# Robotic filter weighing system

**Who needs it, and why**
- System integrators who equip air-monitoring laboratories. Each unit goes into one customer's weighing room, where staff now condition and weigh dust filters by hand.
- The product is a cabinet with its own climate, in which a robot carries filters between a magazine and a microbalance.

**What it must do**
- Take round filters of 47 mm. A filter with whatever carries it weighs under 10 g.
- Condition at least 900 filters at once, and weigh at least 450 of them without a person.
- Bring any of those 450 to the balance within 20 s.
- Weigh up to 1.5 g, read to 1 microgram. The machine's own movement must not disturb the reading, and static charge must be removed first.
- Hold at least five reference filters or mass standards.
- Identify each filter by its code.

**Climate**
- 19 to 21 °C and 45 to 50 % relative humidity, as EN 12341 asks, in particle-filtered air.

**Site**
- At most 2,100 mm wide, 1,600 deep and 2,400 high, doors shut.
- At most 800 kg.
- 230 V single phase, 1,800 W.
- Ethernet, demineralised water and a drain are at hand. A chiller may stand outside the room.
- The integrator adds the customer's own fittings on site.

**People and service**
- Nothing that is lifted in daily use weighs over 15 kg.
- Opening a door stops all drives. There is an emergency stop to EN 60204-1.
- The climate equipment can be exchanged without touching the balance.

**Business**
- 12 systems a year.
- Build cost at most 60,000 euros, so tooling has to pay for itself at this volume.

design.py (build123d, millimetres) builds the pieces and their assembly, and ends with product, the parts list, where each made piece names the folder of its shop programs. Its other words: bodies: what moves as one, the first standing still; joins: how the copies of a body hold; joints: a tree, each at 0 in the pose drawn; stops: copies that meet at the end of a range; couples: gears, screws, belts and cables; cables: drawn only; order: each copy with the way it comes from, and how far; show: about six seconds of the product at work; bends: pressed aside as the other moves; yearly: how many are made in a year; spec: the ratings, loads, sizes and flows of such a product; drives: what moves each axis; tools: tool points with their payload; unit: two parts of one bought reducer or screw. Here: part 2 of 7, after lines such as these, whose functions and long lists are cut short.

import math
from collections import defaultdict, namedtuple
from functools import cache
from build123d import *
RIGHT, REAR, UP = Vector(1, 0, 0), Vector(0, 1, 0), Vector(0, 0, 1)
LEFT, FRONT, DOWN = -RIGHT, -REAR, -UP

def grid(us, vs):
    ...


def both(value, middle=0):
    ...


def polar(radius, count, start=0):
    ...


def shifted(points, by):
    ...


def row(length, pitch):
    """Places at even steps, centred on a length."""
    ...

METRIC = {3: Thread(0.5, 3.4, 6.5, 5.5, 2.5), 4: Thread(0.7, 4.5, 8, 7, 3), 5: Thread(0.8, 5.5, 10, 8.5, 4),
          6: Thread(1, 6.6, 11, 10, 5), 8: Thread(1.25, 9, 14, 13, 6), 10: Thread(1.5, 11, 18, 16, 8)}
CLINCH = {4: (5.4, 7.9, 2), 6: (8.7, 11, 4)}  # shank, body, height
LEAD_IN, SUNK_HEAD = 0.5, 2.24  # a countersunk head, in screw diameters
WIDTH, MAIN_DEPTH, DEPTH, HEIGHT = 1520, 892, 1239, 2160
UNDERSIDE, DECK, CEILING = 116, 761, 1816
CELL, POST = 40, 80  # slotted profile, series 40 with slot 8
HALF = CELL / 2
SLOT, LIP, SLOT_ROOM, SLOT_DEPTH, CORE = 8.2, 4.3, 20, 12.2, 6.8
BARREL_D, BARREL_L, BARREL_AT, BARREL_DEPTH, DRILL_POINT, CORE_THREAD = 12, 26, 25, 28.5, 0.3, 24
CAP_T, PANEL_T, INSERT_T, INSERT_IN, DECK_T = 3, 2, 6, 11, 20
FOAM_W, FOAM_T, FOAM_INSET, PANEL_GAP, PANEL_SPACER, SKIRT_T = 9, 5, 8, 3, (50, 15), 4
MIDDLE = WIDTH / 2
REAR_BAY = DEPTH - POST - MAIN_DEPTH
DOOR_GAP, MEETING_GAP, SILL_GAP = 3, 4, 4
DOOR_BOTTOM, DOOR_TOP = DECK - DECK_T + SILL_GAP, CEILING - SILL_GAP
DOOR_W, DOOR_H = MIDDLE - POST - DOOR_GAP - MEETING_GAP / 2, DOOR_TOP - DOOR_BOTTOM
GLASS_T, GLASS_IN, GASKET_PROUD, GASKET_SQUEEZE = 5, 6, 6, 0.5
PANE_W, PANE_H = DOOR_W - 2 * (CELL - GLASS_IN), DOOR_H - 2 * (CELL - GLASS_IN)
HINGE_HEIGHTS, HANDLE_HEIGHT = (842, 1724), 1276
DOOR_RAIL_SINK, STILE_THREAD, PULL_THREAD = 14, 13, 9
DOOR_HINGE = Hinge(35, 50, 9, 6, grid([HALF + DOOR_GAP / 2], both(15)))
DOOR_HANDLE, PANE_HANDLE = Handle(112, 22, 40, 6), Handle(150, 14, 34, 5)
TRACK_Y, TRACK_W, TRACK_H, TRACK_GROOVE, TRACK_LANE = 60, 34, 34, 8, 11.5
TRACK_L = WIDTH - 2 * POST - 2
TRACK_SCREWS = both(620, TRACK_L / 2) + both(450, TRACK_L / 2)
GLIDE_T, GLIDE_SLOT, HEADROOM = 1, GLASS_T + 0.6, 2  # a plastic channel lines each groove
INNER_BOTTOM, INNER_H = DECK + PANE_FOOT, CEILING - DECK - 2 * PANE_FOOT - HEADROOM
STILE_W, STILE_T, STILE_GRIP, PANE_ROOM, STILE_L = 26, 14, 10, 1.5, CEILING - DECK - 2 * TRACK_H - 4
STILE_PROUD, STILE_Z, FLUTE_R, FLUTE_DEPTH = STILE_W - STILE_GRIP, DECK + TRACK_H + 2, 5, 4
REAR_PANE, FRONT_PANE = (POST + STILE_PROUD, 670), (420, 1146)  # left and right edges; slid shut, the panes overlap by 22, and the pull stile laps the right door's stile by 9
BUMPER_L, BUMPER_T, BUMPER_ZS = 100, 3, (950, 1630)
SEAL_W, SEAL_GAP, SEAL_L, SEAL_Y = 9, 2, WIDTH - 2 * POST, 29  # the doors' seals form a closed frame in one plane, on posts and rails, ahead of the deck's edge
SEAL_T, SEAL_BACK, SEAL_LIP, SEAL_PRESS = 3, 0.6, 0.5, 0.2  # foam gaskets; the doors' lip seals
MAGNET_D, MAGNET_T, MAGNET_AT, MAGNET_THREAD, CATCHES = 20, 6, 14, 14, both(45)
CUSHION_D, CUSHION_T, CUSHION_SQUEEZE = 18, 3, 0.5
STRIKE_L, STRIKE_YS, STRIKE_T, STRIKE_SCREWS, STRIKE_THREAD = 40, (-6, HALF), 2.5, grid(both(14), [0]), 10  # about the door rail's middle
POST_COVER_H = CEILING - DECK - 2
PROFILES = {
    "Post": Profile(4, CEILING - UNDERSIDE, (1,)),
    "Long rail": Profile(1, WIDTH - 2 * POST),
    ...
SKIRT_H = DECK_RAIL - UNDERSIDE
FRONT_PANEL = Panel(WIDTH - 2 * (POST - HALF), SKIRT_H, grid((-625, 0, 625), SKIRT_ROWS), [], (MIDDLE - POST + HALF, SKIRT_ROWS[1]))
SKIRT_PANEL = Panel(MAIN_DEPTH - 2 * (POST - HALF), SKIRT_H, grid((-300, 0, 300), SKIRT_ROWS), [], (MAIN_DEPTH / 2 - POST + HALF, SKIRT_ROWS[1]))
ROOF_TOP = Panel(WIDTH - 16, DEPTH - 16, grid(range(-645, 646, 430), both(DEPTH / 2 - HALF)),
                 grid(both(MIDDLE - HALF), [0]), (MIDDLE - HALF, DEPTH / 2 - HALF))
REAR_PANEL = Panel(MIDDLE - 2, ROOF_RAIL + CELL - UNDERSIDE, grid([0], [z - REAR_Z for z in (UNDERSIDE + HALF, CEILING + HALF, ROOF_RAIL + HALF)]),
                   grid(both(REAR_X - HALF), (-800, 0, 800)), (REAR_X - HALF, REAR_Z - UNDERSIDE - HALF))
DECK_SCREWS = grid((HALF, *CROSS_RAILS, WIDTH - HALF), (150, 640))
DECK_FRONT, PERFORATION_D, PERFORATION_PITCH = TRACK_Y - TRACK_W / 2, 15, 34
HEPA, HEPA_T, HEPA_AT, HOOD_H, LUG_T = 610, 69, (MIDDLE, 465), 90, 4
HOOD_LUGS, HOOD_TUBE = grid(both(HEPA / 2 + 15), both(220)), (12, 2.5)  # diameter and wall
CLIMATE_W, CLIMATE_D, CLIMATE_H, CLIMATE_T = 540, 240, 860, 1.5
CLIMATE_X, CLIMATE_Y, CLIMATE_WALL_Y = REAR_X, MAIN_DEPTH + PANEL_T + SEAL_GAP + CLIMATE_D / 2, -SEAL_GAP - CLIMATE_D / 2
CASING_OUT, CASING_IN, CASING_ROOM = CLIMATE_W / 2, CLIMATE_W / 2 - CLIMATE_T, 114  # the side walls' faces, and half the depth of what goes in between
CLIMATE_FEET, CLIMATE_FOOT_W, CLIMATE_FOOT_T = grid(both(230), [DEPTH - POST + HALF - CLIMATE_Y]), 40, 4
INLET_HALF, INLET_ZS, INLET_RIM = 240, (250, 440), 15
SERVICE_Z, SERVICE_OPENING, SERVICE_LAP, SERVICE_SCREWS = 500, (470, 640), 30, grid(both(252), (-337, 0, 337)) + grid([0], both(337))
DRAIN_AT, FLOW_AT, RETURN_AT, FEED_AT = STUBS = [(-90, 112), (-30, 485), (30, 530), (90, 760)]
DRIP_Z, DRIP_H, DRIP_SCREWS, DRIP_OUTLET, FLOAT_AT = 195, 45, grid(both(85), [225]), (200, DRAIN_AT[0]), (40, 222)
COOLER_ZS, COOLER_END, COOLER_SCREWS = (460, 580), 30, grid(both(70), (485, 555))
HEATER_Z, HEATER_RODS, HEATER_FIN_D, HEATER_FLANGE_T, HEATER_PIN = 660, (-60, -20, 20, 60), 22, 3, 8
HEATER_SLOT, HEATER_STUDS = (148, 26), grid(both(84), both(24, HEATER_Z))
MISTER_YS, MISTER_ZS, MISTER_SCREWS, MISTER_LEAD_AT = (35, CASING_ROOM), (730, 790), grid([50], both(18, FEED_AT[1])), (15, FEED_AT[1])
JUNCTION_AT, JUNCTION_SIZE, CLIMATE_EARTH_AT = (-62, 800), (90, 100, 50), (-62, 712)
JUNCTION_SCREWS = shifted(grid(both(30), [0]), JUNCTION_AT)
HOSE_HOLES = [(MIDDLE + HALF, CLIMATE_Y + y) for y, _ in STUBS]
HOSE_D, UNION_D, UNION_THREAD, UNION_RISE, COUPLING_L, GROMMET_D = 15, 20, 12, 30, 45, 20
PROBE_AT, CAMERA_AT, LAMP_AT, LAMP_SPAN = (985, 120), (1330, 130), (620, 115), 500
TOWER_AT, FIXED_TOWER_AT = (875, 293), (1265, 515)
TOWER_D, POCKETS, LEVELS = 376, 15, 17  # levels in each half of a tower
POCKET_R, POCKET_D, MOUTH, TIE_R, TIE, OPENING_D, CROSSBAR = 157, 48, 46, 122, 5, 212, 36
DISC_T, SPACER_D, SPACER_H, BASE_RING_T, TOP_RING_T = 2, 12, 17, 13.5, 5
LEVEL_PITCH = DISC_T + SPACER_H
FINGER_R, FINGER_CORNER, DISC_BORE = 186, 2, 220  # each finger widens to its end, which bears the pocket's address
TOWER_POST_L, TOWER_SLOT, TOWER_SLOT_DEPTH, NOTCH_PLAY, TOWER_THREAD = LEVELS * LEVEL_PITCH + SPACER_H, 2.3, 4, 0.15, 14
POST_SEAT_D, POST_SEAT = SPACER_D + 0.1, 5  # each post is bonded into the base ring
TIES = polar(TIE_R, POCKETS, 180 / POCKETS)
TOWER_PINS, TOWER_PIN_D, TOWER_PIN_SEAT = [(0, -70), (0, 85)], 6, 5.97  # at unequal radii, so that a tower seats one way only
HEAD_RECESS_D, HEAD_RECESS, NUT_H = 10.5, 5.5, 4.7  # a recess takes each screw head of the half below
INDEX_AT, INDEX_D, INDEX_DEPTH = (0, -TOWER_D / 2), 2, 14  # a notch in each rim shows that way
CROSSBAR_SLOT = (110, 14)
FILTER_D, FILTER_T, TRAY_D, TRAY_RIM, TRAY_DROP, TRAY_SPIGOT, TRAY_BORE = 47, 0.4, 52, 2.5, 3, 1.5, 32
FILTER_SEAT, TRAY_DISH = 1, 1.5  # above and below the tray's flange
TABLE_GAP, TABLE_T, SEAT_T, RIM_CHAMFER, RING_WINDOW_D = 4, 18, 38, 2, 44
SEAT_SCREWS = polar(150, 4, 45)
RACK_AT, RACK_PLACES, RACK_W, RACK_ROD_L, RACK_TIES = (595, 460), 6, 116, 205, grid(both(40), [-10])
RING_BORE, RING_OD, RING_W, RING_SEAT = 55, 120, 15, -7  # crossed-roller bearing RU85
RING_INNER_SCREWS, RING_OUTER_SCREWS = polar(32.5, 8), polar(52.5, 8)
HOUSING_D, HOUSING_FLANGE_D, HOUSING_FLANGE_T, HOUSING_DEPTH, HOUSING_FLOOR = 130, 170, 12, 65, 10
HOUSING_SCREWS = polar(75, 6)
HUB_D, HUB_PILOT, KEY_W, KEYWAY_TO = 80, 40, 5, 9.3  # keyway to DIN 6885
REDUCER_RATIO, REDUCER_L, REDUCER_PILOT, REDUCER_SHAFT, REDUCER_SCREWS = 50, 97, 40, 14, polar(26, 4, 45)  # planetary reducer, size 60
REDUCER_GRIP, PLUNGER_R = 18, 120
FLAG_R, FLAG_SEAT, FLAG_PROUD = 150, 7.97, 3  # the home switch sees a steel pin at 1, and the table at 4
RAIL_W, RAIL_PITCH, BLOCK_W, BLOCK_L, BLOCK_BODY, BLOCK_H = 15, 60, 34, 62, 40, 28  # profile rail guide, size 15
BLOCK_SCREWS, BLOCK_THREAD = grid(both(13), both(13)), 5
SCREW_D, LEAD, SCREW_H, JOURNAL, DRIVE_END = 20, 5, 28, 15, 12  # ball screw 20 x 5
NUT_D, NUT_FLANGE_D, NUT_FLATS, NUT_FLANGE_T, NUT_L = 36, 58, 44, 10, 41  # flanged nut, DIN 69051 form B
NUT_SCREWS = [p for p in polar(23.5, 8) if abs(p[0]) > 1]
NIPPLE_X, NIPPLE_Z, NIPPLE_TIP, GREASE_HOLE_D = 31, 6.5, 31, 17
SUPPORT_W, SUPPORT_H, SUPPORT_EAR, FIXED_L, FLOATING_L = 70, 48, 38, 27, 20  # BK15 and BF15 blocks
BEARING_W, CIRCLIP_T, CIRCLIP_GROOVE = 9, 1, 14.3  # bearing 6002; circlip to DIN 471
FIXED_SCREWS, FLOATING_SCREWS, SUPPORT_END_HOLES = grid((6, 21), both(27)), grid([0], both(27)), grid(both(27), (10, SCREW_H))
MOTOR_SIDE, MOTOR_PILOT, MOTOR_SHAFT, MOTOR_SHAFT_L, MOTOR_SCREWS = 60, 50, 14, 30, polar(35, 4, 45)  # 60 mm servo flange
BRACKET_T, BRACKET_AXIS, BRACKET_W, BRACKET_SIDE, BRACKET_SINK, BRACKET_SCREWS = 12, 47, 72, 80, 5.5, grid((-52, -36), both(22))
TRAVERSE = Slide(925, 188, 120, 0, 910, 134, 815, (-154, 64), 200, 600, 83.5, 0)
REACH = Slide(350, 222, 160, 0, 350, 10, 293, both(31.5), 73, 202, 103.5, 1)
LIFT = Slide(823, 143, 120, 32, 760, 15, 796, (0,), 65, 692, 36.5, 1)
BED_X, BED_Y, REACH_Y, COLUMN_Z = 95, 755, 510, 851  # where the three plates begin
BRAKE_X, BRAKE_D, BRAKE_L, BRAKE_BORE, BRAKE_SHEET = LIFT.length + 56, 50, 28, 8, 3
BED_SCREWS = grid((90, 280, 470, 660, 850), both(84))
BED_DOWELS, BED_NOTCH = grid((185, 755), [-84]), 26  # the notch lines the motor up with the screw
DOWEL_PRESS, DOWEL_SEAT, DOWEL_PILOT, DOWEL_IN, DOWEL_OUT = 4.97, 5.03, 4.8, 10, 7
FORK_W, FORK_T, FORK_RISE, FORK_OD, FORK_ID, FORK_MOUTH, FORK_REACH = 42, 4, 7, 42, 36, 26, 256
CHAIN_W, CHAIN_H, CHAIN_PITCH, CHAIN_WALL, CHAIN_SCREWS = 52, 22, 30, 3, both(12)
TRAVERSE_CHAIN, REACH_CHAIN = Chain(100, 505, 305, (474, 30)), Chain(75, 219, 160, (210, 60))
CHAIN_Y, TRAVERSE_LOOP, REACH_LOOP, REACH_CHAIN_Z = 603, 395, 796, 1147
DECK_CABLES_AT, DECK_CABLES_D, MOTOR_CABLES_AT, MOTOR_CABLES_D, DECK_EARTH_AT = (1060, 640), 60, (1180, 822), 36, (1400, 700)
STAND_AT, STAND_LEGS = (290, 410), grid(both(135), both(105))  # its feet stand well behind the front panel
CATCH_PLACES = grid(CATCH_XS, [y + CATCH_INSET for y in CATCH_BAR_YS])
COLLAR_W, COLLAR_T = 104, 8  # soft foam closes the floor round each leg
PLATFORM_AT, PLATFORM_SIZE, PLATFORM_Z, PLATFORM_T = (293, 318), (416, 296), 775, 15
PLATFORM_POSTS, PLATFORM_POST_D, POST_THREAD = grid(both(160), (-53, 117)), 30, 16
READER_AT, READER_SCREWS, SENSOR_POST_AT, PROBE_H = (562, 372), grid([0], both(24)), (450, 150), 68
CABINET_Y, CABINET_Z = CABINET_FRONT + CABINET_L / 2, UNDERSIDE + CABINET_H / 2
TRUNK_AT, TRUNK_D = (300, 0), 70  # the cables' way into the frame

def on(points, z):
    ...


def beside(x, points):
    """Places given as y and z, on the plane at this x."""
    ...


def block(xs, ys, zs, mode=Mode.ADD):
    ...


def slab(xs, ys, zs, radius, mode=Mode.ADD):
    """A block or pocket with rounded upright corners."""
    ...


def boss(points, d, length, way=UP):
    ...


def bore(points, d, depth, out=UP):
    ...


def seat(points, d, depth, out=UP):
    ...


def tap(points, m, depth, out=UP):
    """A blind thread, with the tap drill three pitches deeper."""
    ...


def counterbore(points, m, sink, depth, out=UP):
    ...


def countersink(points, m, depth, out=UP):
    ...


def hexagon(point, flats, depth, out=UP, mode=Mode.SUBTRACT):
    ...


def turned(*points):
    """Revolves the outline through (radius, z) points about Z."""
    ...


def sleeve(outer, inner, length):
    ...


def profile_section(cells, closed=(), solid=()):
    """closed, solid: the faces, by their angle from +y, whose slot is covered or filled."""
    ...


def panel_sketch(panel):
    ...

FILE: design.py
def make_right_panel():
    with BuildPart() as sheet:
        extrude(panel_sketch(SKIRT_PANEL), PANEL_T)
        bore([(CABINET_Y + TRUNK_AT[0] - MAIN_DEPTH / 2, CABINET_Z + TRUNK_AT[1] - UNDERSIDE - SKIRT_H / 2, PANEL_T)], TRUNK_D, PANEL_T)
    return sheet.part


def make_ceiling():
    with BuildPart() as sheet:
        slab((0, WIDTH), (CELL + 1, MAIN_DEPTH), (0, PANEL_T), 2)
        for x in (0, WIDTH):
            slab(both(CELL + 1, x), both(POST + 1, MAIN_DEPTH), (0, PANEL_T), 2, Mode.SUBTRACT)
        slab(*(both(HEPA / 2 - 20, c) for c in HEPA_AT), (0, PANEL_T), 10, Mode.SUBTRACT)
        bore(on(shifted(HOOD_LUGS, HEPA_AT), PANEL_T), CLINCH[6][0], PANEL_T)
        bore(on([PROBE_AT, CAMERA_AT], PANEL_T), 16.5, PANEL_T)
        bore(on([LAMP_AT], PANEL_T), 20, PANEL_T)
        bore(on(grid(both(LAMP_SPAN / 2, LAMP_AT[0]), [LAMP_AT[1]]), PANEL_T), METRIC[4].clear, PANEL_T)
    return sheet.part


def make_floor():
    with BuildPart() as sheet:
        slab((POST + 1, WIDTH - POST - 1), (2, DEPTH - 2), (0, PANEL_T), 2)
        slab((2, WIDTH - 2), (POST + 1, MAIN_DEPTH - POST - 1), (0, PANEL_T), 2)
        slab((CELL + 1, WIDTH - CELL - 1), (MAIN_DEPTH + 1, DEPTH - 2), (0, PANEL_T), 2)
        for leg in shifted(STAND_LEGS, STAND_AT):
            slab(*(both(CELL + 5, c) for c in leg), (0, PANEL_T), 5, Mode.SUBTRACT)
        slab(both(CELL + 1, MIDDLE), both(CELL + 1, DEPTH), (0, PANEL_T), 2, Mode.SUBTRACT)
        bore(on(CATCH_PLACES + shifted(CLIMATE_FEET, (CLIMATE_X, CLIMATE_Y)), PANEL_T), 7, PANEL_T)
        bore(on(HOSE_HOLES, PANEL_T), UNION_D + 0.5, PANEL_T)
    return sheet.part


def make_leg_collar():
    """Its tongues fill the leg's slots."""
    with BuildPart() as collar:
        with BuildSketch():
            RectangleRounded(COLLAR_W, COLLAR_W, 8)
            add(Face(profile_section(4).face().outer_wire()), mode=Mode.SUBTRACT)
        extrude(amount=COLLAR_T)
    return collar.part


def make_post_cover():
    """A bent angle round a rear post's inner corner, which is the origin; the post lies toward -x, +y."""
    t = PANEL_T
    with BuildPart() as cover:
        with BuildSketch():
            with BuildLine():
                FilletPolyline((1 - POST, -t / 2), (t / 2, -t / 2), (t / 2, POST - 1), radius=1.5 * t)
            trace(line_width=t)
        extrude(amount=POST_COVER_H)
    return cover.part


def insert_panel(width, height):
    """A panel that stands in the slots round an opening of this size, with room to expand."""
    with BuildPart() as sheet:
        slab(both(width / 2 + INSERT_IN), both(height / 2 + INSERT_IN), (0, INSERT_T), 2)
    return sheet.part


def make_roof_insert():
    return insert_panel(WIDTH - 2 * POST, PROFILES["Roof post"].length - CELL)


def make_lower_insert():
    return insert_panel(REAR_BAY - CELL, PROFILES["Lower upright"].length)


def make_upper_insert():
    return insert_panel(REAR_BAY - CELL, PROFILES["Upper upright"].length)


# ---- Deck: x and y as in the product, z = 0 its underside
TRAVERSE_MOTOR_X = BED_X + TRAVERSE.fixed + 102
DECK_BRACKET_SCREWS = [(TRAVERSE_MOTOR_X - x, BED_Y + y) for x, y in BRACKET_SCREWS]
DECK_CHAIN_SCREWS = grid([TRAVERSE_LOOP + TRAVERSE_CHAIN.first - 15], [CHAIN_Y + y for y in CHAIN_SCREWS])
DECK_TRACK_SCREWS = grid([POST + 1 + x for x in TRACK_SCREWS], [TRACK_Y])
DECK_SENSORS = [(TOWER_AT[0] + x, TOWER_AT[1]) for x in (-PLUNGER_R, FLAG_R)]
DECK_DOWELS = shifted(BED_DOWELS, (BED_X, BED_Y))
DECK_THREADS = {
    4: DECK_CHAIN_SCREWS + shifted(READER_SCREWS, READER_AT),
    5: shifted(RACK_TIES, RACK_AT) + shifted(SEAT_SCREWS, FIXED_TOWER_AT) + DECK_BRACKET_SCREWS + [DECK_EARTH_AT],
    6: shifted(BED_SCREWS, (BED_X, BED_Y)) + shifted(HOUSING_SCREWS, TOWER_AT) + DECK_TRACK_SCREWS + [SENSOR_POST_AT],
    8: DECK_SENSORS,  # pitch 1
}
DECK_BORES = {DOWEL_PRESS: DECK_DOWELS, MOTOR_CABLES_D: [MOTOR_CABLES_AT], 40: shifted(PLATFORM_POSTS, PLATFORM_AT), DECK_CABLES_D: [DECK_CABLES_AT]}


def perforations():
    """The return air's holes, clear of the towers, the traverse, the balance's platform and the deck's other holes."""
    taken = [(p, 12) for points in DECK_THREADS.values() for p in points] + [(p, 14) for p in DECK_SCREWS]
    taken += [(p, d / 2 + 6) for d, points in DECK_BORES.items() for p in points] + [(p, TOWER_D / 2) for p in (TOWER_AT, FIXED_TOWER_AT)]
    spots = grid([MIDDLE + PERFORATION_PITCH * k for k in range(-20, 21)], [110 + PERFORATION_PITCH * k for k in range(22)])
    under_slide = lambda x, y: y > BED_Y - TRAVERSE.width / 2 - PERFORATION_D and x < TRAVERSE_MOTOR_X + 110
    under_platform = lambda x, y: all(abs(c - m) < size / 2 for c, m, size in zip((x, y), PLATFORM_AT, PLATFORM_SIZE))
    by_post = lambda x, y: y > MAIN_DEPTH - POST - PERFORATION_D and x > WIDTH - POST - PERFORATION_D
    return [s for s in spots if not (under_slide(*s) or under_platform(*s) or by_post(*s)) and all(math.dist(s, p) > r + PERFORATION_D / 2 for p, r in taken)]


def make_deck():
    with BuildPart() as deck:
        slab((0, WIDTH), (DECK_FRONT, MAIN_DEPTH), (0, DECK_T), 2)
        for x, y in grid((0, WIDTH), (0, MAIN_DEPTH)):
            slab(both(POST + 3, x), both(POST + 3, y), (0, DECK_T), 8, Mode.SUBTRACT)
        bore(on([TOWER_AT], DECK_T), HOUSING_D + 0.1, DECK_T)
        for d, points in (DECK_THREADS | DECK_BORES).items():
            bore(on(points, DECK_T), d, DECK_T)
        counterbore(on(DECK_SCREWS, DECK_T), 6, 10, DECK_T)
        bore(on(perforations(), DECK_T), PERFORATION_D, DECK_T)
    return deck.part


# ---- Doors
def door_section():
    """The glazing slot faces +y; both visible faces are solid."""
    return profile_section(1, closed=(180,), solid=(90, 270))


DOOR_RAIL_L, DOOR_STILE_L = DOOR_W - 2 * CAP_T, DOOR_H - 2 * CELL
DOOR_RAIL_SCREWS = (HALF - CAP_T, DOOR_RAIL_L - HALF + CAP_T)
STRIKE_TAPS = [(HALF, 0, z + x) for z in both(DOOR_RAIL_L / 2 + CAP_T + MEETING_GAP / 2 - CATCHES[1], DOOR_RAIL_L / 2) for x, _ in STRIKE_SCREWS]
HINGE_TAPS = [z + v - DOOR_BOTTOM - CELL for z in HINGE_HEIGHTS for _, v in DOOR_HINGE.screws]
HANDLE_TAPS = both(DOOR_HANDLE.span / 2, HANDLE_HEIGHT - DOOR_BOTTOM - CELL)


@cache
def make_door_rail():
    """Its back is tapped for a strike at both ends, so that it serves all four places."""
    with BuildPart() as rail:
        extrude(door_section(), DOOR_RAIL_L)
        counterbore([(0, -HALF, z) for z in DOOR_RAIL_SCREWS], 8, DOOR_RAIL_SINK, CELL, FRONT)
        tap(STRIKE_TAPS, 3, STRIKE_THREAD, RIGHT)
    return rail.part


def door_stile(heights):
    """Tapped through both faces, so that it serves the left and the right door."""
    with BuildPart() as stile:
        extrude(door_section(), DOOR_STILE_L)
        for end, out in ((0, DOWN), (DOOR_STILE_L, UP)):
            bore([(0, 0, end)], 8, CORE_THREAD, out)
        for out in (LEFT, RIGHT):
            bore([out * HALF + UP * z for z in heights], 6, STILE_THREAD, out)
            bore([out * HALF + UP * z for z in heights], 5, HALF, out)
    return stile.part


def make_hinge_stile():
    return door_stile(HINGE_TAPS)


def make_handle_stile():
    return door_stile(HANDLE_TAPS)


def gasket_section():
    """A channel round the pane's edge, which lies at y = 0; its lips cover the slot, and the glass squeezes its walls by 24 per cent."""
    grip = GLASS_T / 2 - GASKET_SQUEEZE
    half = [(grip, 0), (grip, GLASS_IN + GASKET_PROUD), (4, GLASS_IN + GASKET_PROUD), (6, GLASS_IN + 2), (6, GLASS_IN), (SLOT / 2, GLASS_IN), (SLOT / 2, -2)]
    with BuildSketch() as section:
        Polygon(*half[::-1], *((-x, y) for x, y in half), align=None)
    return section.sketch


LONG_GASKET, SHORT_GASKET = DOOR_STILE_L, DOOR_W - 2 * (CELL + GASKET_PROUD)


def make_upright_gasket():
    with BuildPart() as strip:
        extrude(gasket_section(), LONG_GASKET)
    return strip.part


def make_cross_gasket():
    with BuildPart() as strip:
        extrude(gasket_section(), SHORT_GASKET)
    return strip.part


def pane(width, height):
    with BuildPart() as glass:
        block((0, width), both(GLASS_T / 2), (0, height))
    return glass.part


def make_door_pane():
    return pane(PANE_W, PANE_H)


def make_rear_pane():
    return pane(REAR_PANE[1] - REAR_PANE[0], INNER_H)


def make_front_pane():
    return pane(FRONT_PANE[1] - FRONT_PANE[0], INNER_H)


def hinge_leaf(hinge, outer):
    """The pin lies along y, one leaf thickness above the mounting face; the outer leaf has two knuckles and the pin."""
    width, length, thick, screw, screws = hinge
    side, knuckle, gap = (-1 if outer else 1), 0.7 * thick, length / 5
    with BuildPart() as leaf:
        slab((side * 1, side * width), both(length / 2), (0, thick), 3)
        boss([(0, -length / 2, thick)], 2 * knuckle, length, REAR)
        spans = [both(gap + 0.1)] if outer else [(gap, length), (-length, -gap)]
        for a, b in spans:
            bore([(0, b, thick)], 2 * knuckle + 0.4, b - a, REAR)
        if outer:
            boss([(0, -length / 2, thick)], knuckle, length, REAR)
        else:
            bore([(0, length / 2, thick)], knuckle + 0.1, length, REAR)
        countersink([(side * u, v, thick) for u, v in screws], screw, thick)
    return leaf.part


def make_door_hinge_base():
    return hinge_leaf(DOOR_HINGE, True)


def make_door_hinge_leaf():
    return hinge_leaf(DOOR_HINGE, False)


def make_switch_hinge_base():
    return make_door_hinge_base()


def make_switch_hinge_leaf():
    return make_door_hinge_leaf()


def bridge_handle(handle):
    span, width, rise, screw = handle
    with BuildPart() as grip:
        with BuildSketch(Plane.XZ) as side:
            with Locations((0, rise / 2)):
                Rectangle(span + 24, rise)
            with Locations((0, rise / 2 - 11)):
                Rectangle(span - 24, rise, mode=Mode.SUBTRACT)
            fillet(side.vertices().group_by(Axis.Y)[-1], 14)
            fillet(side.vertices().filter_by_position(Axis.Y, rise - 12, rise - 10), 7)
        extrude(amount=width / 2, both=True)
        counterbore([(x, 0, rise) for x in both(span / 2)], screw, rise - 9, rise)
    return grip.part


def make_door_handle():
    return bridge_handle(DOOR_HANDLE)


def make_pane_handle():
    return bridge_handle(PANE_HANDLE)


def track_section():
    with BuildSketch() as section:
        with Locations((0, TRACK_H / 2)):
            Rectangle(TRACK_W, TRACK_H)
        with Locations(*grid(both(TRACK_LANE), [TRACK_H])):
            Rectangle(GLIDE_SLOT + 2 * GLIDE_T, 2 * TRACK_GROOVE, mode=Mode.SUBTRACT)
    return section.sketch


def glide_section():
    with BuildSketch() as section:
        Rectangle(GLIDE_SLOT + 2 * GLIDE_T, TRACK_GROOVE, align=(Align.CENTER, Align.MIN))
        with Locations((0, GLIDE_T)):
            Rectangle(GLIDE_SLOT, TRACK_GROOVE, align=(Align.CENTER, Align.MIN), mode=Mode.SUBTRACT)
    return section.sketch


def make_glide_channel():
    with BuildPart() as channel:
        extrude(glide_section(), TRACK_L)
    return channel.part


MAGNET_SEATS, MAGNET_SEAT_D = [(-TRACK_W / 2, MAGNET_AT, TRACK_L / 2 + x) for x in CATCHES], MAGNET_D + 0.5
MAGNET_PROUD = DECK_FRONT - CELL - STRIKE_T
MAGNET_SINK = MAGNET_T - MAGNET_PROUD + CUSHION_T - CUSHION_SQUEEZE


def in_magnet_seats(depth):
    return [Vector(mouth) + RIGHT * depth for mouth in MAGNET_SEATS]


def make_track():
    with BuildPart() as track:
        extrude(track_section(), TRACK_L)
        countersink([(0, TRACK_H, z) for z in TRACK_SCREWS], 6, TRACK_H, REAR)
        bore(MAGNET_SEATS, MAGNET_SEAT_D, MAGNET_SINK, LEFT)
        tap(in_magnet_seats(MAGNET_SINK), 4, MAGNET_THREAD, LEFT)
    return track.part


def stile_section(fluted=False):
    """The pane's edge lies at x = 0, and the pane runs off toward -x. A flute in each face takes the fingertips."""
    with BuildSketch() as section:
        with Locations((STILE_W / 2 - STILE_GRIP, 0)):
            Rectangle(STILE_W, STILE_T)
        with Locations((PANE_ROOM, 0)):
            Rectangle(STILE_GRIP + PANE_ROOM, GLASS_T + 0.2, align=(Align.MAX, Align.CENTER), mode=Mode.SUBTRACT)
        if fluted:
            with Locations(*grid([(STILE_PROUD + PANE_ROOM) / 2], both(STILE_T / 2 + FLUTE_R - FLUTE_DEPTH))):
                Circle(FLUTE_R, mode=Mode.SUBTRACT)
    return section.sketch


PANE_HANDLE_Z = 1298
PANE_HANDLE_TAPS = both(PANE_HANDLE.span / 2, PANE_HANDLE_Z - STILE_Z)


def make_pane_stile():
    with BuildPart() as stile:
        extrude(stile_section(fluted=True), STILE_L)
    return stile.part


def make_pull_stile():
    with BuildPart() as stile:
        extrude(stile_section(), STILE_L)
        tap([(STILE_PROUD, 0, z) for z in PANE_HANDLE_TAPS], 5, PULL_THREAD, RIGHT)
    return stile.part


def make_pane_bumper():
    with BuildPart() as bumper:
        slab(both(BUMPER_L / 2), both(5), (0, BUMPER_T), 2)
    return bumper.part


def lip_seal(gap, length):
    """Its sticky back lies on y = 0. The lip leans toward +x, the chamber's side, so that overpressure lays it on the door."""
    half, tip = SEAL_W / 2, gap + SEAL_PRESS
    root = SEAL_W * SEAL_LIP / (tip - SEAL_BACK) - half
    with BuildPart() as strip:
        with BuildSketch():
            Polygon((-half, 0), (half, 0), (half, SEAL_BACK), (root, SEAL_BACK), (half, tip - SEAL_LIP), (half, tip), (-half, SEAL_BACK), align=None)
        extrude(amount=length)
    return strip.part


def make_door_seal():
    return lip_seal(SILL_GAP, SEAL_L)


def make_jamb_seal():
    return lip_seal(DOOR_GAP, DOOR_H)


def make_meeting_seal():
    return lip_seal(MEETING_GAP, DOOR_H)


def make_strike():
    with BuildPart() as strike:
        slab(both(STRIKE_L / 2), STRIKE_YS, (0, STRIKE_T), 2)
        countersink(on(STRIKE_SCREWS, STRIKE_T), 3, STRIKE_T)
    return strike.part


def foam_frame(xs, ys, width, thickness=SEAL_T):
    with BuildPart() as gasket:
        block(xs, ys, (0, thickness))
        block((xs[0] + width, xs[1] - width), (ys[0] + width, ys[1] - width), (0, thickness), Mode.SUBTRACT)
    return gasket.part


def panel_gasket(panel):
    return foam_frame(*(both(slot - FOAM_INSET) for slot in panel.slots), FOAM_W, FOAM_T)


def make_front_gasket():
    return panel_gasket(FRONT_PANEL)


def make_left_gasket():
    return panel_gasket(SKIRT_PANEL)


def make_roof_gasket():
    return panel_gasket(ROOF_TOP)


def make_rear_gasket():
    return panel_gasket(REAR_PANEL)


# ---- Air
def make_hepa_filter():
    with BuildPart() as cassette:
        block(both(HEPA / 2), both(HEPA / 2), (0, HEPA_T))
        for z in (0, HEPA_T):
            block(both(HEPA / 2 - 20), both(HEPA / 2 - 20), both(5, z), Mode.SUBTRACT)
        with Locations((0, 0, 5)), GridLocations(20, 0, 28, 1):
            Box(8, HEPA - 40, 80, mode=Mode.SUBTRACT)
    return cassette.part


def make_fan_module():
    """A plenum with its EC fan on top; four lugs draw it down on the filter."""
    with BuildPart() as module:
        block(both(HEPA / 2), both(HEPA / 2), (0, HOOD_H))
        block(both(HEPA / 2 + 2), both(HEPA / 2 + 2), (-15, 6))
        block(both(HEPA / 2 + 0.2), both(HEPA / 2 + 0.2), (-15, 0), Mode.SUBTRACT)
        boss([(0, 0, HOOD_H)], 270, 70)
        block(both(HEPA / 2 - 10), both(HEPA / 2 - 10), (0, HOOD_H - 3), Mode.SUBTRACT)
        bore([(0, 0, HOOD_H + 70)], 254, 80)
        boss([(0, 0, HOOD_H + 5)], 95, 65)
        with Locations((0, 0, HOOD_H + 67)), PolarLocations(88, 4):
            Box(86, 8, 6)
        with Locations((0, 0, HOOD_H + 30)), PolarLocations(82, 7), Locations(Rot(35, 0, 0)):
            Box(80, 55, 2)
        for x, y in HOOD_LUGS:
            block(both(17, x - math.copysign(2, x)), both(15, y), (0, LUG_T))
        bore(on(HOOD_LUGS, LUG_T), 7, LUG_T)
        block((135, 175), both(25), (HOOD_H, HOOD_H + 30))
    return module.part


def make_hood_spacer():
    """It stands under a lug of the fan module, and sets how far the filter's gaskets are squeezed."""
    d, wall = HOOD_TUBE
    return sleeve(d, d - 2 * wall, HEPA_T)


def make_inlet_gasket():
    return foam_frame(both(INLET_HALF + INLET_RIM), (INLET_ZS[0] - INLET_RIM, INLET_ZS[1] + INLET_RIM), INLET_RIM - 3)


def make_climate_base():
    """Its two feet reach back to the rear bottom rail."""
    with BuildPart() as base:
        slab(both(CASING_OUT), both(CLIMATE_D / 2), (0, CLIMATE_FOOT_T), 2)
        for x, y in CLIMATE_FEET:
            slab(both(CLIMATE_FOOT_W / 2, x), (0, y + 14), (0, CLIMATE_FOOT_T), 5)
        bore(on(CLIMATE_FEET, CLIMATE_FOOT_T), 7, CLIMATE_FOOT_T)
    return base.part

def make_climate_casing():
    """Front and side walls; base and back are welded on."""
    x, front, back = CASING_OUT - CLIMATE_T / 2, (CLIMATE_T - CLIMATE_D) / 2, CLIMATE_D / 2 - CLIMATE_T
    both_walls = ((METRIC[4].clear, DRIP_SCREWS), (METRIC[5].clear, COOLER_SCREWS + MISTER_SCREWS))
    right_wall = ((UNION_D + 0.5, STUBS[1:]), (GROMMET_D, [DRAIN_AT, MISTER_LEAD_AT]), (16.2, [FLOAT_AT]), (5, HEATER_STUDS + [CLIMATE_EARTH_AT]), (METRIC[4].clear, JUNCTION_SCREWS))
    with BuildPart() as casing:
        add(fold(Plane.XY.offset((CLIMATE_FOOT_T + CLIMATE_H) / 2), CLIMATE_H - CLIMATE_FOOT_T, (-x, back), (-x, front), (x, front), (x, back)))
        with BuildSketch(Plane.XZ):
            with Locations((0, sum(INLET_ZS) / 2)):
                RectangleRounded(2 * INLET_HALF, INLET_ZS[1] - INLET_ZS[0], 5)
        extrude(amount=CLIMATE_D, mode=Mode.SUBTRACT)
        with BuildSketch(Plane.YZ):
            with Locations((0, HEATER_Z)):
                SlotOverall(*HEATER_SLOT)
        extrude(amount=CLIMATE_W, mode=Mode.SUBTRACT)
        for d, points in both_walls:
            bore(beside(CASING_OUT, points), d, CLIMATE_W, RIGHT)
        for d, points in right_wall:
            bore(beside(CASING_OUT, points), d, CLIMATE_T, RIGHT)
        bore([(-CASING_OUT, 0, HEATER_Z)], HEATER_PIN + 1, CLIMATE_T, LEFT)
    return casing.part


def make_climate_back():
    """Lies flat, about the middle of the service opening."""
    with BuildPart() as back:
        block(both(CASING_OUT), (CLIMATE_FOOT_T - SERVICE_Z, CLIMATE_H - SERVICE_Z), (0, CLIMATE_T))
        slab(*(both(size / 2) for size in SERVICE_OPENING), (0, CLIMATE_T), 10, Mode.SUBTRACT)
        bore(on(SERVICE_SCREWS, CLIMATE_T), CLINCH[4][0], CLIMATE_T)
    return back.part


def make_service_cover():
    with BuildPart() as cover:
        slab(*(both(size / 2 + SERVICE_LAP) for size in SERVICE_OPENING), (0, CLIMATE_T), 5)
        bore(on(SERVICE_SCREWS, CLIMATE_T), METRIC[4].clear, CLIMATE_T)
    return cover.part


def make_climate_lug():
    """A length of angle: one leg is welded to the casing, the other bears on y = 0."""
    side, t = CLIMATE_FOOT_W, CLIMATE_FOOT_T
    with BuildPart() as lug:
        block((0, side), (0, t), both(side / 2))
        block((0, t), (0, side), both(side / 2))
        bore([(side / 2, 0, 0)], 7, t, FRONT)
    return lug.part


def make_drip_tray():
    """A folded pan whose corners are welded tight; z = 0 is its underside."""
    wall = lambda points: [(y, z - DRIP_Z) for y, z in points]
    with BuildPart() as tray:
        add(folded_pan(2 * CASING_IN, 2 * CASING_ROOM, DRIP_H))
        bore(on([DRIP_OUTLET], CLIMATE_T), UNION_D + 0.5, CLIMATE_T)
        bore(beside(CASING_IN, wall(DRIP_SCREWS)), CLINCH[4][0], CLIMATE_W, RIGHT)
        bore(beside(CASING_IN, wall([FLOAT_AT])), 16.2, CLIMATE_T, RIGHT)
    return tray.part


def make_tray_drain():
    """z = 0 is the sealing face of its flat head."""
    tail, end = 6.5, -UNION_THREAD - 24
    with BuildPart() as drain:
        turned((4.5, end), (tail, end), (tail, -UNION_THREAD), (UNION_D / 2, -UNION_THREAD), (UNION_D / 2, 0), (14, 0), (13, 1.5), (4.5, 1.5))
        hexagon((0, 0, 1.5), 10, 8)
    return drain.part


def make_float_switch():
    """z = 0 is the sealing face; the float lies on its hinge toward +z."""
    with BuildPart() as switch:
        turned((0, -14), (8, -14), (8, 0), (10.5, 0), (10.5, 3), (5, 3), (5, 18), (8.5, 18), (8.5, 66), (0, 66))
        hexagon((0, 0, 9), 17, 6, mode=Mode.ADD)
    return switch.part


def make_cooling_coil():
    """Tubes and fins between two end boxes, which hold the return bends and the ports; one fin in ten is drawn"""
    middle, height, inside = sum(COOLER_ZS) / 2, COOLER_ZS[1] - COOLER_ZS[0], CASING_IN - COOLER_END
    with BuildPart() as coil:
        block(both(CASING_IN), both(CASING_ROOM), COOLER_ZS)
        block(both(inside), both(CASING_ROOM - 2), COOLER_ZS, Mode.SUBTRACT)
        with Locations((0, 0, middle)), GridLocations(24, 0, 19, 1):
            Box(1, 2 * CASING_ROOM, height - 20)
        boss(beside(-inside, grid((-75, -25, 25, 75), both(height / 4, middle))), 12, 2 * inside, RIGHT)
        for out in (LEFT, RIGHT):
            bore(beside(out.X * CASING_IN, COOLER_SCREWS), 5, 12, out)
        bore(beside(CASING_IN, [FLOW_AT, RETURN_AT]), UNION_D, UNION_THREAD + 2, RIGHT)
    return coil.part


HEATER_BOX = (46, 110, 50)


def make_air_heater():
    """Two finned hairpins on a flange, which bears on x = 0; a pin carries their far end. The fins are drawn as sleeves"""
    (length, width, height), far = HEATER_BOX, 30 - CLIMATE_W
    with BuildPart() as heater:
        block((0, HEATER_FLANGE_T), both(94), both(34))
        block((0, length), both(width / 2), both(height / 2))
        boss([(0, y, 0) for y in HEATER_RODS], 8.5, -far, LEFT)
        boss([(-30, y, 0) for y in HEATER_RODS], HEATER_FIN_D, -far - 50, LEFT)
        block((far - 6, far), both(HEATER_RODS[-1] + 6), both(6))
        boss([(far, 0, 0)], HEATER_PIN, 38, LEFT)
        bore([(HEATER_FLANGE_T, y, z - HEATER_Z) for y, z in HEATER_STUDS], METRIC[5].clear, HEATER_FLANGE_T, RIGHT)
    return heater.part


def make_humidifier():
    """A closed trough with a float valve behind its port, and a row of mist nozzles."""
    nozzles = on(grid(range(-200, 201, 80), [sum(MISTER_YS) / 2]), MISTER_ZS[1])
    with BuildPart() as humidifier:
        block(both(CASING_IN), MISTER_YS, MISTER_ZS)
        boss(nozzles, 32, 30)
        bore([(x, y, z + 30) for x, y, z in nozzles], 28, 50)
        for out in (LEFT, RIGHT):
            bore(beside(out.X * CASING_IN, MISTER_SCREWS), 5, 12, out)
        bore(beside(CASING_IN, [FEED_AT]), UNION_D, UNION_THREAD + 2, RIGHT)
    return humidifier.part


def make_quick_coupling():
    """Plug and socket, coupled; z = 0 is its sealing face."""
    with BuildPart() as coupling:
        turned((0, -UNION_THREAD), (UNION_D / 2, -UNION_THREAD), (UNION_D / 2, 0), (11, 0), (11, 26), (6.5, 26), (6.5, COUPLING_L), (0, COUPLING_L))
        hexagon((0, 0, 6), 27, 6, mode=Mode.ADD)
        bore([(0, 0, COUPLING_L)], 9, COUPLING_L + UNION_THREAD)
    return coupling.part


def make_junction_box():
    width, height, depth = JUNCTION_SIZE
    with BuildPart() as box:
        slab(both(width / 2), both(height / 2), (0, depth), 6)
        chamfer(box.edges().group_by(Axis.Z)[-1], 2)
        bore([(y - JUNCTION_AT[0], z - JUNCTION_AT[1], 0) for y, z in JUNCTION_SCREWS], 4, 9, DOWN)
    return box.part


def make_hose_union():
    """A bulkhead fitting with a hose tail at each end; z = 0 is its sealing face."""
    tail, end = 6.5, -UNION_THREAD - 24
    with BuildPart() as union:
        turned((0, end), (tail, end), (tail, -UNION_THREAD), (UNION_D / 2, -UNION_THREAD), (UNION_D / 2, 0), (tail, 0), (tail, UNION_RISE), (0, UNION_RISE))
        hexagon((0, 0, 6), 27, 6, mode=Mode.ADD)
        bore([(0, 0, UNION_RISE)], 9, UNION_RISE - end)
    return union.part


def make_climate_probe():
    with BuildPart() as probe:
        turned((0, -172), (7, -172), (9, -168), (9, -12), (12, -12), (12, 0), (8, 0), (8, 12), (0, 12))
        with Locations((0, 0, -150)), PolarLocations(9, 6):
            Box(3, 4, 26, mode=Mode.SUBTRACT)
    return probe.part


def make_camera():
    with BuildPart() as camera:
        turned((0, -14), (30, -14), (30, 0), (8, 0), (8, 12), (0, 12))
        with Locations((0, 0, -14)):
            Sphere(24, arc_size2=0, align=(Align.CENTER, Align.CENTER, Align.MAX))
    return camera.part


def make_lamp():
    with BuildPart() as lamp:
        slab(both(LAMP_SPAN / 2 + 15), both(16), (-16, 0), 6)
        tap(on(grid(both(LAMP_SPAN / 2), [0]), 0), 4, 10)
        slab(both(16), both(14), (-2.5, 0), 6, Mode.SUBTRACT)
    return lamp.part


# ---- Magazines
def pocket_sketch():
    """A tray's pocket at the origin, open toward +x."""
    with BuildSketch() as pocket:
        Circle(POCKET_D / 2)
        Rectangle(POCKET_D, MOUTH, align=(Align.MIN, Align.CENTER))
    return pocket.sketch


@cache
def make_disc():
    """Fifteen pockets between fingers; a notch for a post lies behind each finger."""
    with BuildPart() as disc:
        with BuildSketch() as outline:
            RegularPolygon(FINGER_R, POCKETS, major_radius=False)
            with PolarLocations(POCKET_R, POCKETS):
                add(pocket_sketch(), mode=Mode.SUBTRACT)
            fillet(outline.vertices().filter_by(lambda v: math.hypot(v.X, v.Y) > FINGER_R), FINGER_CORNER)
            Circle(DISC_BORE / 2, mode=Mode.SUBTRACT)
            with PolarLocations(TIE_R + SPACER_D / 2 - TOWER_SLOT_DEPTH + NOTCH_PLAY, POCKETS, 180 / POCKETS):
                Rectangle(2 * SPACER_D, SPACER_D + 2 * NOTCH_PLAY, align=(Align.MAX, Align.CENTER), mode=Mode.SUBTRACT)
        extrude(amount=DISC_T)
    return disc.part


def level(k):
    """The top of a half tower's disc k, counted from 1."""
    return BASE_RING_T + k * LEVEL_PITCH


@cache
def make_tower_post():
    """Its slots face +x, away from the tower's axis; a disc lies on the lower flank of each."""
    with BuildPart() as post:
        boss([(0, 0, -POST_SEAT)], SPACER_D, POST_SEAT + TOWER_POST_L)
        with Locations(*((SPACER_D / 2 - TOWER_SLOT_DEPTH, 0, SPACER_H + k * LEVEL_PITCH) for k in range(LEVELS))):
            Box(SPACER_D, SPACER_D, TOWER_SLOT, align=(Align.MIN, Align.CENTER, Align.MIN), mode=Mode.SUBTRACT)
        tap([(0, 0, TOWER_POST_L)], TIE, TOWER_THREAD)
    return post.part


@cache
def make_spacer():
    return sleeve(SPACER_D, TIE + 0.2, SPACER_H)


def ring_sketch():
    """A ring with a crossbar along y, by which a tower is lifted."""
    with BuildSketch() as opening:
        Circle(OPENING_D / 2)
        Rectangle(CROSSBAR, TOWER_D, mode=Mode.SUBTRACT)
        fillet(opening.vertices().filter_by(lambda v: abs(v.Y) > 1), 10)
    with BuildSketch() as ring:
        Circle(TOWER_D / 2)
        add(opening.sketch, mode=Mode.SUBTRACT)
    return ring.sketch


@cache
def make_base_ring():
    with BuildPart() as ring:
        extrude(ring_sketch(), BASE_RING_T)
        chamfer(ring.edges().filter_by(GeomType.CIRCLE).group_by(SortBy.RADIUS)[-1].sort_by(Axis.Z)[-1], RIM_CHAMFER)
        bore(on(polar(POCKET_R - 3, POCKETS), BASE_RING_T), RING_WINDOW_D, BASE_RING_T)
        bore(on(TIES, BASE_RING_T), POST_SEAT_D, POST_SEAT)
        bore(on(TIES, 0), HEAD_RECESS_D, HEAD_RECESS, DOWN)
        bore(on(TOWER_PINS, BASE_RING_T), TOWER_PIN_SEAT, BASE_RING_T)
        bore(on([INDEX_AT], BASE_RING_T), INDEX_D, BASE_RING_T)
    return ring.part


@cache
def make_top_ring():
    with BuildPart() as ring:
        extrude(ring_sketch(), TOP_RING_T)
        bore(on(TIES, TOP_RING_T), TIE + 0.2, TOP_RING_T)
        seat(on(TOWER_PINS, TOP_RING_T), TOWER_PIN_D + 0.2, TOP_RING_T)
        bore(on([INDEX_AT], TOP_RING_T), INDEX_D, TOP_RING_T)
        with BuildSketch():
            SlotOverall(*CROSSBAR_SLOT, rotation=90)
        extrude(amount=TOP_RING_T, mode=Mode.SUBTRACT)
    return ring.part


@cache
def make_tray():
    """z = 0 is the flange that lies on a disc; one cone centres it in the pocket, the other in the fork."""
    low = -TRAY_DROP - TRAY_SPIGOT
    with BuildPart() as tray:
        turned((TRAY_BORE / 2, low), (FORK_ID / 2 - 1.2, low), (FORK_ID / 2 - 0.2, -TRAY_DROP), (FORK_OD / 2, -TRAY_DROP), (POCKET_D / 2 - 0.2, 0), (TRAY_D / 2, 0), (TRAY_D / 2, TRAY_RIM),
               (FILTER_D / 2 + 0.7, TRAY_RIM), (FILTER_D / 2 + 0.2, FILTER_SEAT), (21.5, FILTER_SEAT), (TRAY_BORE / 2, -TRAY_DISH))
    return tray.part


@cache
def make_filter():
    with BuildPart() as paper:
        boss([(0, 0, 0)], FILTER_D, FILTER_T)
    return paper.part


def make_fixed_seat():
    with BuildPart() as stool:
        extrude(ring_sketch(), SEAT_T)
        chamfer(stool.edges().filter_by(GeomType.CIRCLE).group_by(SortBy.RADIUS)[-1].sort_by(Axis.Z)[-1], RIM_CHAMFER)
        counterbore(on(SEAT_SCREWS, SEAT_T), 5, 16, SEAT_T)
        seat(on(TOWER_PINS, SEAT_T), TOWER_PIN_D + 0.2, 10)
        bore(on([INDEX_AT], SEAT_T), INDEX_D, INDEX_DEPTH)
    return stool.part


def make_shelf():
    """A place of the reference rack, open toward +x."""
    with BuildPart() as shelf:
        with BuildSketch():
            with Locations((-3, 0)):
                RectangleRounded(66, RACK_W - 16, 4)
            add(pocket_sketch(), mode=Mode.SUBTRACT)
            with Locations(*((y, x) for x, y in RACK_TIES)):
                Circle(TIE / 2 + 0.1, mode=Mode.SUBTRACT)
        extrude(amount=DISC_T)
    return shelf.part


def channel_sketch(width, height, t):
    """A bent U of sheet: its base lies on y = 0 and its legs rise toward +y."""
    with BuildSketch() as bent:
        with BuildLine():
            FilletPolyline((-(width - t) / 2, height), (-(width - t) / 2, t / 2), ((width - t) / 2, t / 2), ((width - t) / 2, height), radius=1.5 * t)
        trace(line_width=t)
    return bent.sketch


RACK_STACK = (RACK_PLACES + 4) * SPACER_H + RACK_PLACES * DISC_T


def make_rack_hood():
    """Drawn upside down: its roof lies on z = 0."""
    with BuildPart() as hood:
        extrude(Plane.XZ * channel_sketch(RACK_W, 110, DISC_T), 33, both=True)
        bore([(x, y + 3, DISC_T) for x, y in RACK_TIES], TIE + 0.5, DISC_T)
    return hood.part


# ---- Turntable
def make_turntable():
    with BuildPart() as table:
        boss([(0, 0, 0)], TOWER_D, TABLE_T)
        chamfer(table.edges().sort_by(Axis.Z)[-1], RIM_CHAMFER)
        bore([(0, 0, TABLE_T)], HUB_PILOT, TABLE_T)
        counterbore(on(RING_INNER_SCREWS, TABLE_T), 5, 6, TABLE_T)
        seat(on(TOWER_PINS, TABLE_T), TOWER_PIN_D + 0.2, 10)
        bore(on([INDEX_AT], TABLE_T), INDEX_D, INDEX_DEPTH)
        bore([(0, -FLAG_R, TABLE_T)], FLAG_SEAT, TABLE_T)
    return table.part


def make_bearing_housing():
    spigot, room, floor = 8, 45, HOUSING_FLOOR - HOUSING_DEPTH
    with BuildPart() as housing:
        turned((REDUCER_PILOT / 2 + LEAD_IN, -HOUSING_DEPTH), (HOUSING_D / 2, -HOUSING_DEPTH), (HOUSING_D / 2, -HOUSING_FLANGE_T), (HOUSING_FLANGE_D / 2, -HOUSING_FLANGE_T),
               (HOUSING_FLANGE_D / 2, 0), (HOUSING_D / 2, 0), (HOUSING_D / 2, spigot - 1), (HOUSING_D / 2 - 1, spigot), (RING_OD / 2 + LEAD_IN, spigot), (RING_OD / 2, spigot - LEAD_IN),
               (RING_OD / 2, RING_SEAT), (room, RING_SEAT), (room, floor), (REDUCER_PILOT / 2, floor), (REDUCER_PILOT / 2, LEAD_IN - HOUSING_DEPTH))
        bore(on(HOUSING_SCREWS, 0), METRIC[6].clear, HOUSING_FLANGE_T)
        tap(on(RING_OUTER_SCREWS, RING_SEAT), 5, 12)
        bore(on(REDUCER_SCREWS, floor), METRIC[5].clear, HOUSING_FLOOR)
    return housing.part


HUB_TOP, HUB_NOSE, HUB_GRIP = DECK_T + TABLE_GAP, HOUSING_FLOOR - HOUSING_DEPTH + 2, 27


def make_table_hub():
    ring_top, pilot, spigot = RING_SEAT + RING_W, RING_BORE / 2 - 0.015, HUB_PILOT / 2 - 0.025
    with BuildPart() as hub:
        turned((REDUCER_SHAFT / 2 + LEAD_IN, HUB_NOSE), (18, HUB_NOSE), (18, RING_SEAT + 1), (pilot - 1, RING_SEAT + 1), (pilot, RING_SEAT + 2), (pilot, ring_top), (HUB_D / 2, ring_top),
               (HUB_D / 2, HUB_TOP), (spigot, HUB_TOP), (spigot, HUB_TOP + 7), (spigot - 1, HUB_TOP + 8), (12, HUB_TOP + 8), (12, HUB_NOSE + HUB_GRIP),
               (REDUCER_SHAFT / 2, HUB_NOSE + HUB_GRIP), (REDUCER_SHAFT / 2, HUB_NOSE + LEAD_IN))
        block((0, KEYWAY_TO), both(KEY_W / 2), (HUB_NOSE, HUB_NOSE + HUB_GRIP), Mode.SUBTRACT)
        bore(on(RING_INNER_SCREWS, HUB_TOP), METRIC[5].clear, HUB_TOP - ring_top)
    return hub.part


def make_table_bearing_outer():
    with BuildPart() as ring:
        turned((43, 0), (RING_OD / 2 - 0.5, 0), (RING_OD / 2, 0.5), (RING_OD / 2, RING_W), (43, RING_W), (43, 10.6), (46.1, 7.5), (43, 4.4))
        bore(on(RING_OUTER_SCREWS, RING_W), 5.5, RING_W)
        bore(on(RING_OUTER_SCREWS, RING_W), 9.5, 5.4)
    return ring.part


def make_table_bearing_inner():
    with BuildPart() as ring:
        turned((RING_BORE / 2, 0), (42.9, 0), (42.9, 4.5), (45.9, 7.5), (42.9, 10.5), (42.9, RING_W), (RING_BORE / 2, RING_W))
        bore(on(RING_INNER_SCREWS, RING_W), 5, RING_W)
    return ring.part


def make_reducer():
    """z = 0 is the output face; the motor's flange is at the other end."""
    with BuildPart() as case:
        turned((7.1, 3), (REDUCER_PILOT / 2, 3), (REDUCER_PILOT / 2, 0), (30, 0), (30, -62), (28, -62), (28, -REDUCER_L), (7.1, -REDUCER_L))
        slab(both(MOTOR_SIDE / 2), both(MOTOR_SIDE / 2), (-REDUCER_L, 8 - REDUCER_L), 4)
        bore([(0, 0, -REDUCER_L)], MOTOR_PILOT, 3.5, DOWN)
        bore([(0, 0, -REDUCER_L)], 26.2, 33.1, DOWN)
        bore([(0, 0, -REDUCER_L)], 14.2, REDUCER_L, DOWN)
        bore([(0, 0, -20.9)], 44.2, 43)
        bore(on(MOTOR_SCREWS, 8 - REDUCER_L), 5, 8)
        bore([(28, 0, REDUCER_GRIP - REDUCER_L)], 6, 28, RIGHT)
        tap(on(REDUCER_SCREWS, 0), 5, 11)
    return case.part


def make_reducer_output():
    with BuildPart() as shaft:
        turned((0, -42), (22, -42), (22, -21), (REDUCER_SHAFT / 2, -21), (REDUCER_SHAFT / 2, 34.5), (REDUCER_SHAFT / 2 - 0.5, 35), (0, 35))
        block((0, 9), both(KEY_W / 2), (13, 33))  # key 5 x 5 x 20
    return shaft.part


def make_reducer_input():
    with BuildPart() as hub:
        turned((0, -42.5), (20, -42.5), (20, -63.8), (13, -63.8), (13, 4 - REDUCER_L), (MOTOR_SHAFT / 2, 4 - REDUCER_L), (MOTOR_SHAFT / 2, 31 - REDUCER_L), (0, 31 - REDUCER_L))
        bore([(13, 0, REDUCER_GRIP - REDUCER_L)], 4, 13, RIGHT)
    return hub.part


def barrel_m8(length, tip):
    with BuildPart() as body:
        turned((0, -length), (4, -length), (4, 0), (2, 0), (2, tip + 0.1), (0, tip + 0.1))
    return body.part


def make_table_switch():
    return barrel_m8(45, 0)


def make_earthing_plunger():
    return barrel_m8(40, 1.9)


# ---- Parts that the three slides share
def rail_sketch(play=0):
    half = [(7.5, 0), (7.5, 8), (6, 9.5), (6, 11), (7.5, 12.5), (7.5, 14), (6.5, RAIL_W)]
    half = [(y + play, z + play * (z > 13)) for y, z in half]
    with BuildSketch(Plane.YZ) as section:
        Polygon(*half, *((-y, z) for y, z in half[::-1]), align=None)
    return section.sketch


def guide_rail(slide):
    with BuildPart() as rail:
        extrude(rail_sketch(), slide.rail_length)
        holes = [(x, 0, RAIL_W) for x in row(slide.rail_length, RAIL_PITCH)]
        bore(holes, 4.5, RAIL_W)
        bore(holes, 7.5, 5.3)
    return rail.part


def make_traverse_rail():
    return guide_rail(TRAVERSE)


def make_reach_rail():
    return guide_rail(REACH)


def make_lift_rail():
    return guide_rail(LIFT)


@cache
def make_guide_block():
    """Steel body, two end caps, two wipers with their screws, and a grease nipple toward +x."""
    with BuildPart() as carriage:
        block(both(BLOCK_BODY / 2), both(BLOCK_W / 2), (4.3, BLOCK_H))
        block(both(BLOCK_L / 2 - 3), both(BLOCK_W / 2 - 0.5), (4.5, BLOCK_H - 0.6))
        block(both(BLOCK_L / 2), both(BLOCK_W / 2 - 1), (4.5, BLOCK_H - 1.5))
        boss([(BLOCK_L / 2, 0, 22.5)], 4.5, 5, RIGHT)
        for out in (LEFT, RIGHT):
            heads = [out * BLOCK_L / 2 + (0, y, 16) for y in both(12)]
            bore(heads, 5, 1, out)
            boss(heads, 4, 1, -out)
        extrude(rail_sketch(0.05), BLOCK_L, both=True, mode=Mode.SUBTRACT)
        bore(on(BLOCK_SCREWS, BLOCK_H), 4, BLOCK_THREAD)
    return carriage.part


def ball_screw(slide):
    """Along z, from the shoulder that bears on the fixed block; the ball track is drawn as rings"""
    length, r, j = slide.fixed - slide.floating - BEARING_W / 2, SCREW_D / 2, JOURNAL / 2
    track = [(radius, k * LEAD + z - length) for k in range(1, int(length // LEAD) - 1) for radius, z in ((r, 0), (r - 1.5, 1.8), (r, 3.6))]
    groove = [(radius, -length - BEARING_W - z) for radius, z in ((j, CIRCLIP_T + 0.1), (CIRCLIP_GROOVE / 2, CIRCLIP_T + 0.1), (CIRCLIP_GROOVE / 2, 0), (j, 0))]
    with BuildPart() as screw:
        turned((0, -length - 13), (j - 0.5, -length - 13), (j, -length - 12.5), *groove, (j, -length), (r, -length), *track, (r, 0), (j, 0), (j, 40),
               (DRIVE_END / 2, 40), (DRIVE_END / 2, 65.5), (DRIVE_END / 2 - 0.5, 66), (0, 66))
        block((DRIVE_END / 2 - 1, r), both(r), (40.5, 66), Mode.SUBTRACT)
    return screw.part


def make_traverse_screw():
    return ball_screw(TRAVERSE)


def make_reach_screw():
    return ball_screw(REACH)


def make_lift_screw():
    """Past the pulley, a spigot with a flat carries the brake's hub."""
    root, end = 60, BRAKE_X - LIFT.fixed + BRAKE_L + 7
    with BuildPart() as screw:
        add(ball_screw(LIFT))
        boss([(0, 0, root)], BRAKE_BORE, end - root)
        block((BRAKE_BORE / 2 - 1, BRAKE_BORE), both(BRAKE_BORE), (end - 8, end), Mode.SUBTRACT)
    return screw.part


@cache
def make_ball_nut():
    """z = 0 is the flange's bearing face; its flats face y, and its nipple points toward +y."""
    with BuildPart() as nut:
        boss([(0, 0, 0)], NUT_FLANGE_D, NUT_FLANGE_T)
        block(both(NUT_FLANGE_D), both(NUT_FLATS / 2), (0, NUT_FLANGE_T), Mode.INTERSECT)
        boss([(0, 0, 0)], NUT_D - 0.02, NUT_L, DOWN)
        boss([(24, 11, NUT_FLANGE_T / 2 + 1)], 5, 8, Vector(24, 11, 0))
        boss([(NIPPLE_X, 10.5, NIPPLE_Z)], 7, 12, REAR)
        boss([(NIPPLE_X, NIPPLE_TIP, NIPPLE_Z)], 4, 12, FRONT)
        boss([(NIPPLE_X, NIPPLE_TIP - 1.5, NIPPLE_Z)], 6.5, 3, FRONT)
        bore([(0, 0, NUT_FLANGE_T)], SCREW_D + 0.1, NUT_FLANGE_T + NUT_L)
        bore(on(NUT_SCREWS, NUT_FLANGE_T), 6.6, NUT_FLANGE_T)
    return nut.part


def support_block(xs, screws):
    block(xs, both(SUPPORT_W / 2), (0, SUPPORT_EAR))
    block(xs, both(20), (0, SUPPORT_H))
    counterbore(on(screws, SUPPORT_EAR), 6, 6.5, SUPPORT_EAR)
    bore([(xs[1], y, z) for y, z in SUPPORT_END_HOLES], METRIC[5].clear, xs[1] - xs[0], RIGHT)


@cache
def make_fixed_block():
    with BuildPart() as support:
        support_block((0, FIXED_L), FIXED_SCREWS)
        bore([(FIXED_L, 0, SCREW_H)], 22.2, FIXED_L, RIGHT)
        bore([(FIXED_L - 4.45, 0, SCREW_H)], 28.1, 18.1, RIGHT)
    return support.part


@cache
def make_fixed_bearings():
    """The collars and inner rings of the block's two angular-contact bearings."""
    with BuildPart() as rings:
        turned((JOURNAL / 2, 0), (11, 0), (11, 4.5), (14, 4.5), (14, 22.5), (11, 22.5), (11, FIXED_L + 1), (JOURNAL / 2, FIXED_L + 1))
    return rings.part


@cache
def make_lock_nut():
    with BuildPart() as nut:
        slab(both(11), both(11), (0, 10), 4)
        bore([(0, 0, 10)], JOURNAL, 10)
    return nut.part


@cache
def make_floating_block():
    """Its bearing's outer ring, drawn with it, is free to slide as the screw warms."""
    with BuildPart() as support:
        support_block(both(FLOATING_L / 2), FLOATING_SCREWS)
        bore([(FLOATING_L / 2, 0, SCREW_H)], 20.9, FLOATING_L, RIGHT)
        for out in (LEFT, RIGHT):
            bore([out * FLOATING_L / 2 + UP * SCREW_H], 32, (FLOATING_L - BEARING_W) / 2, out)
    return support.part


def make_floating_bearing():
    return sleeve(20.8, JOURNAL, BEARING_W)
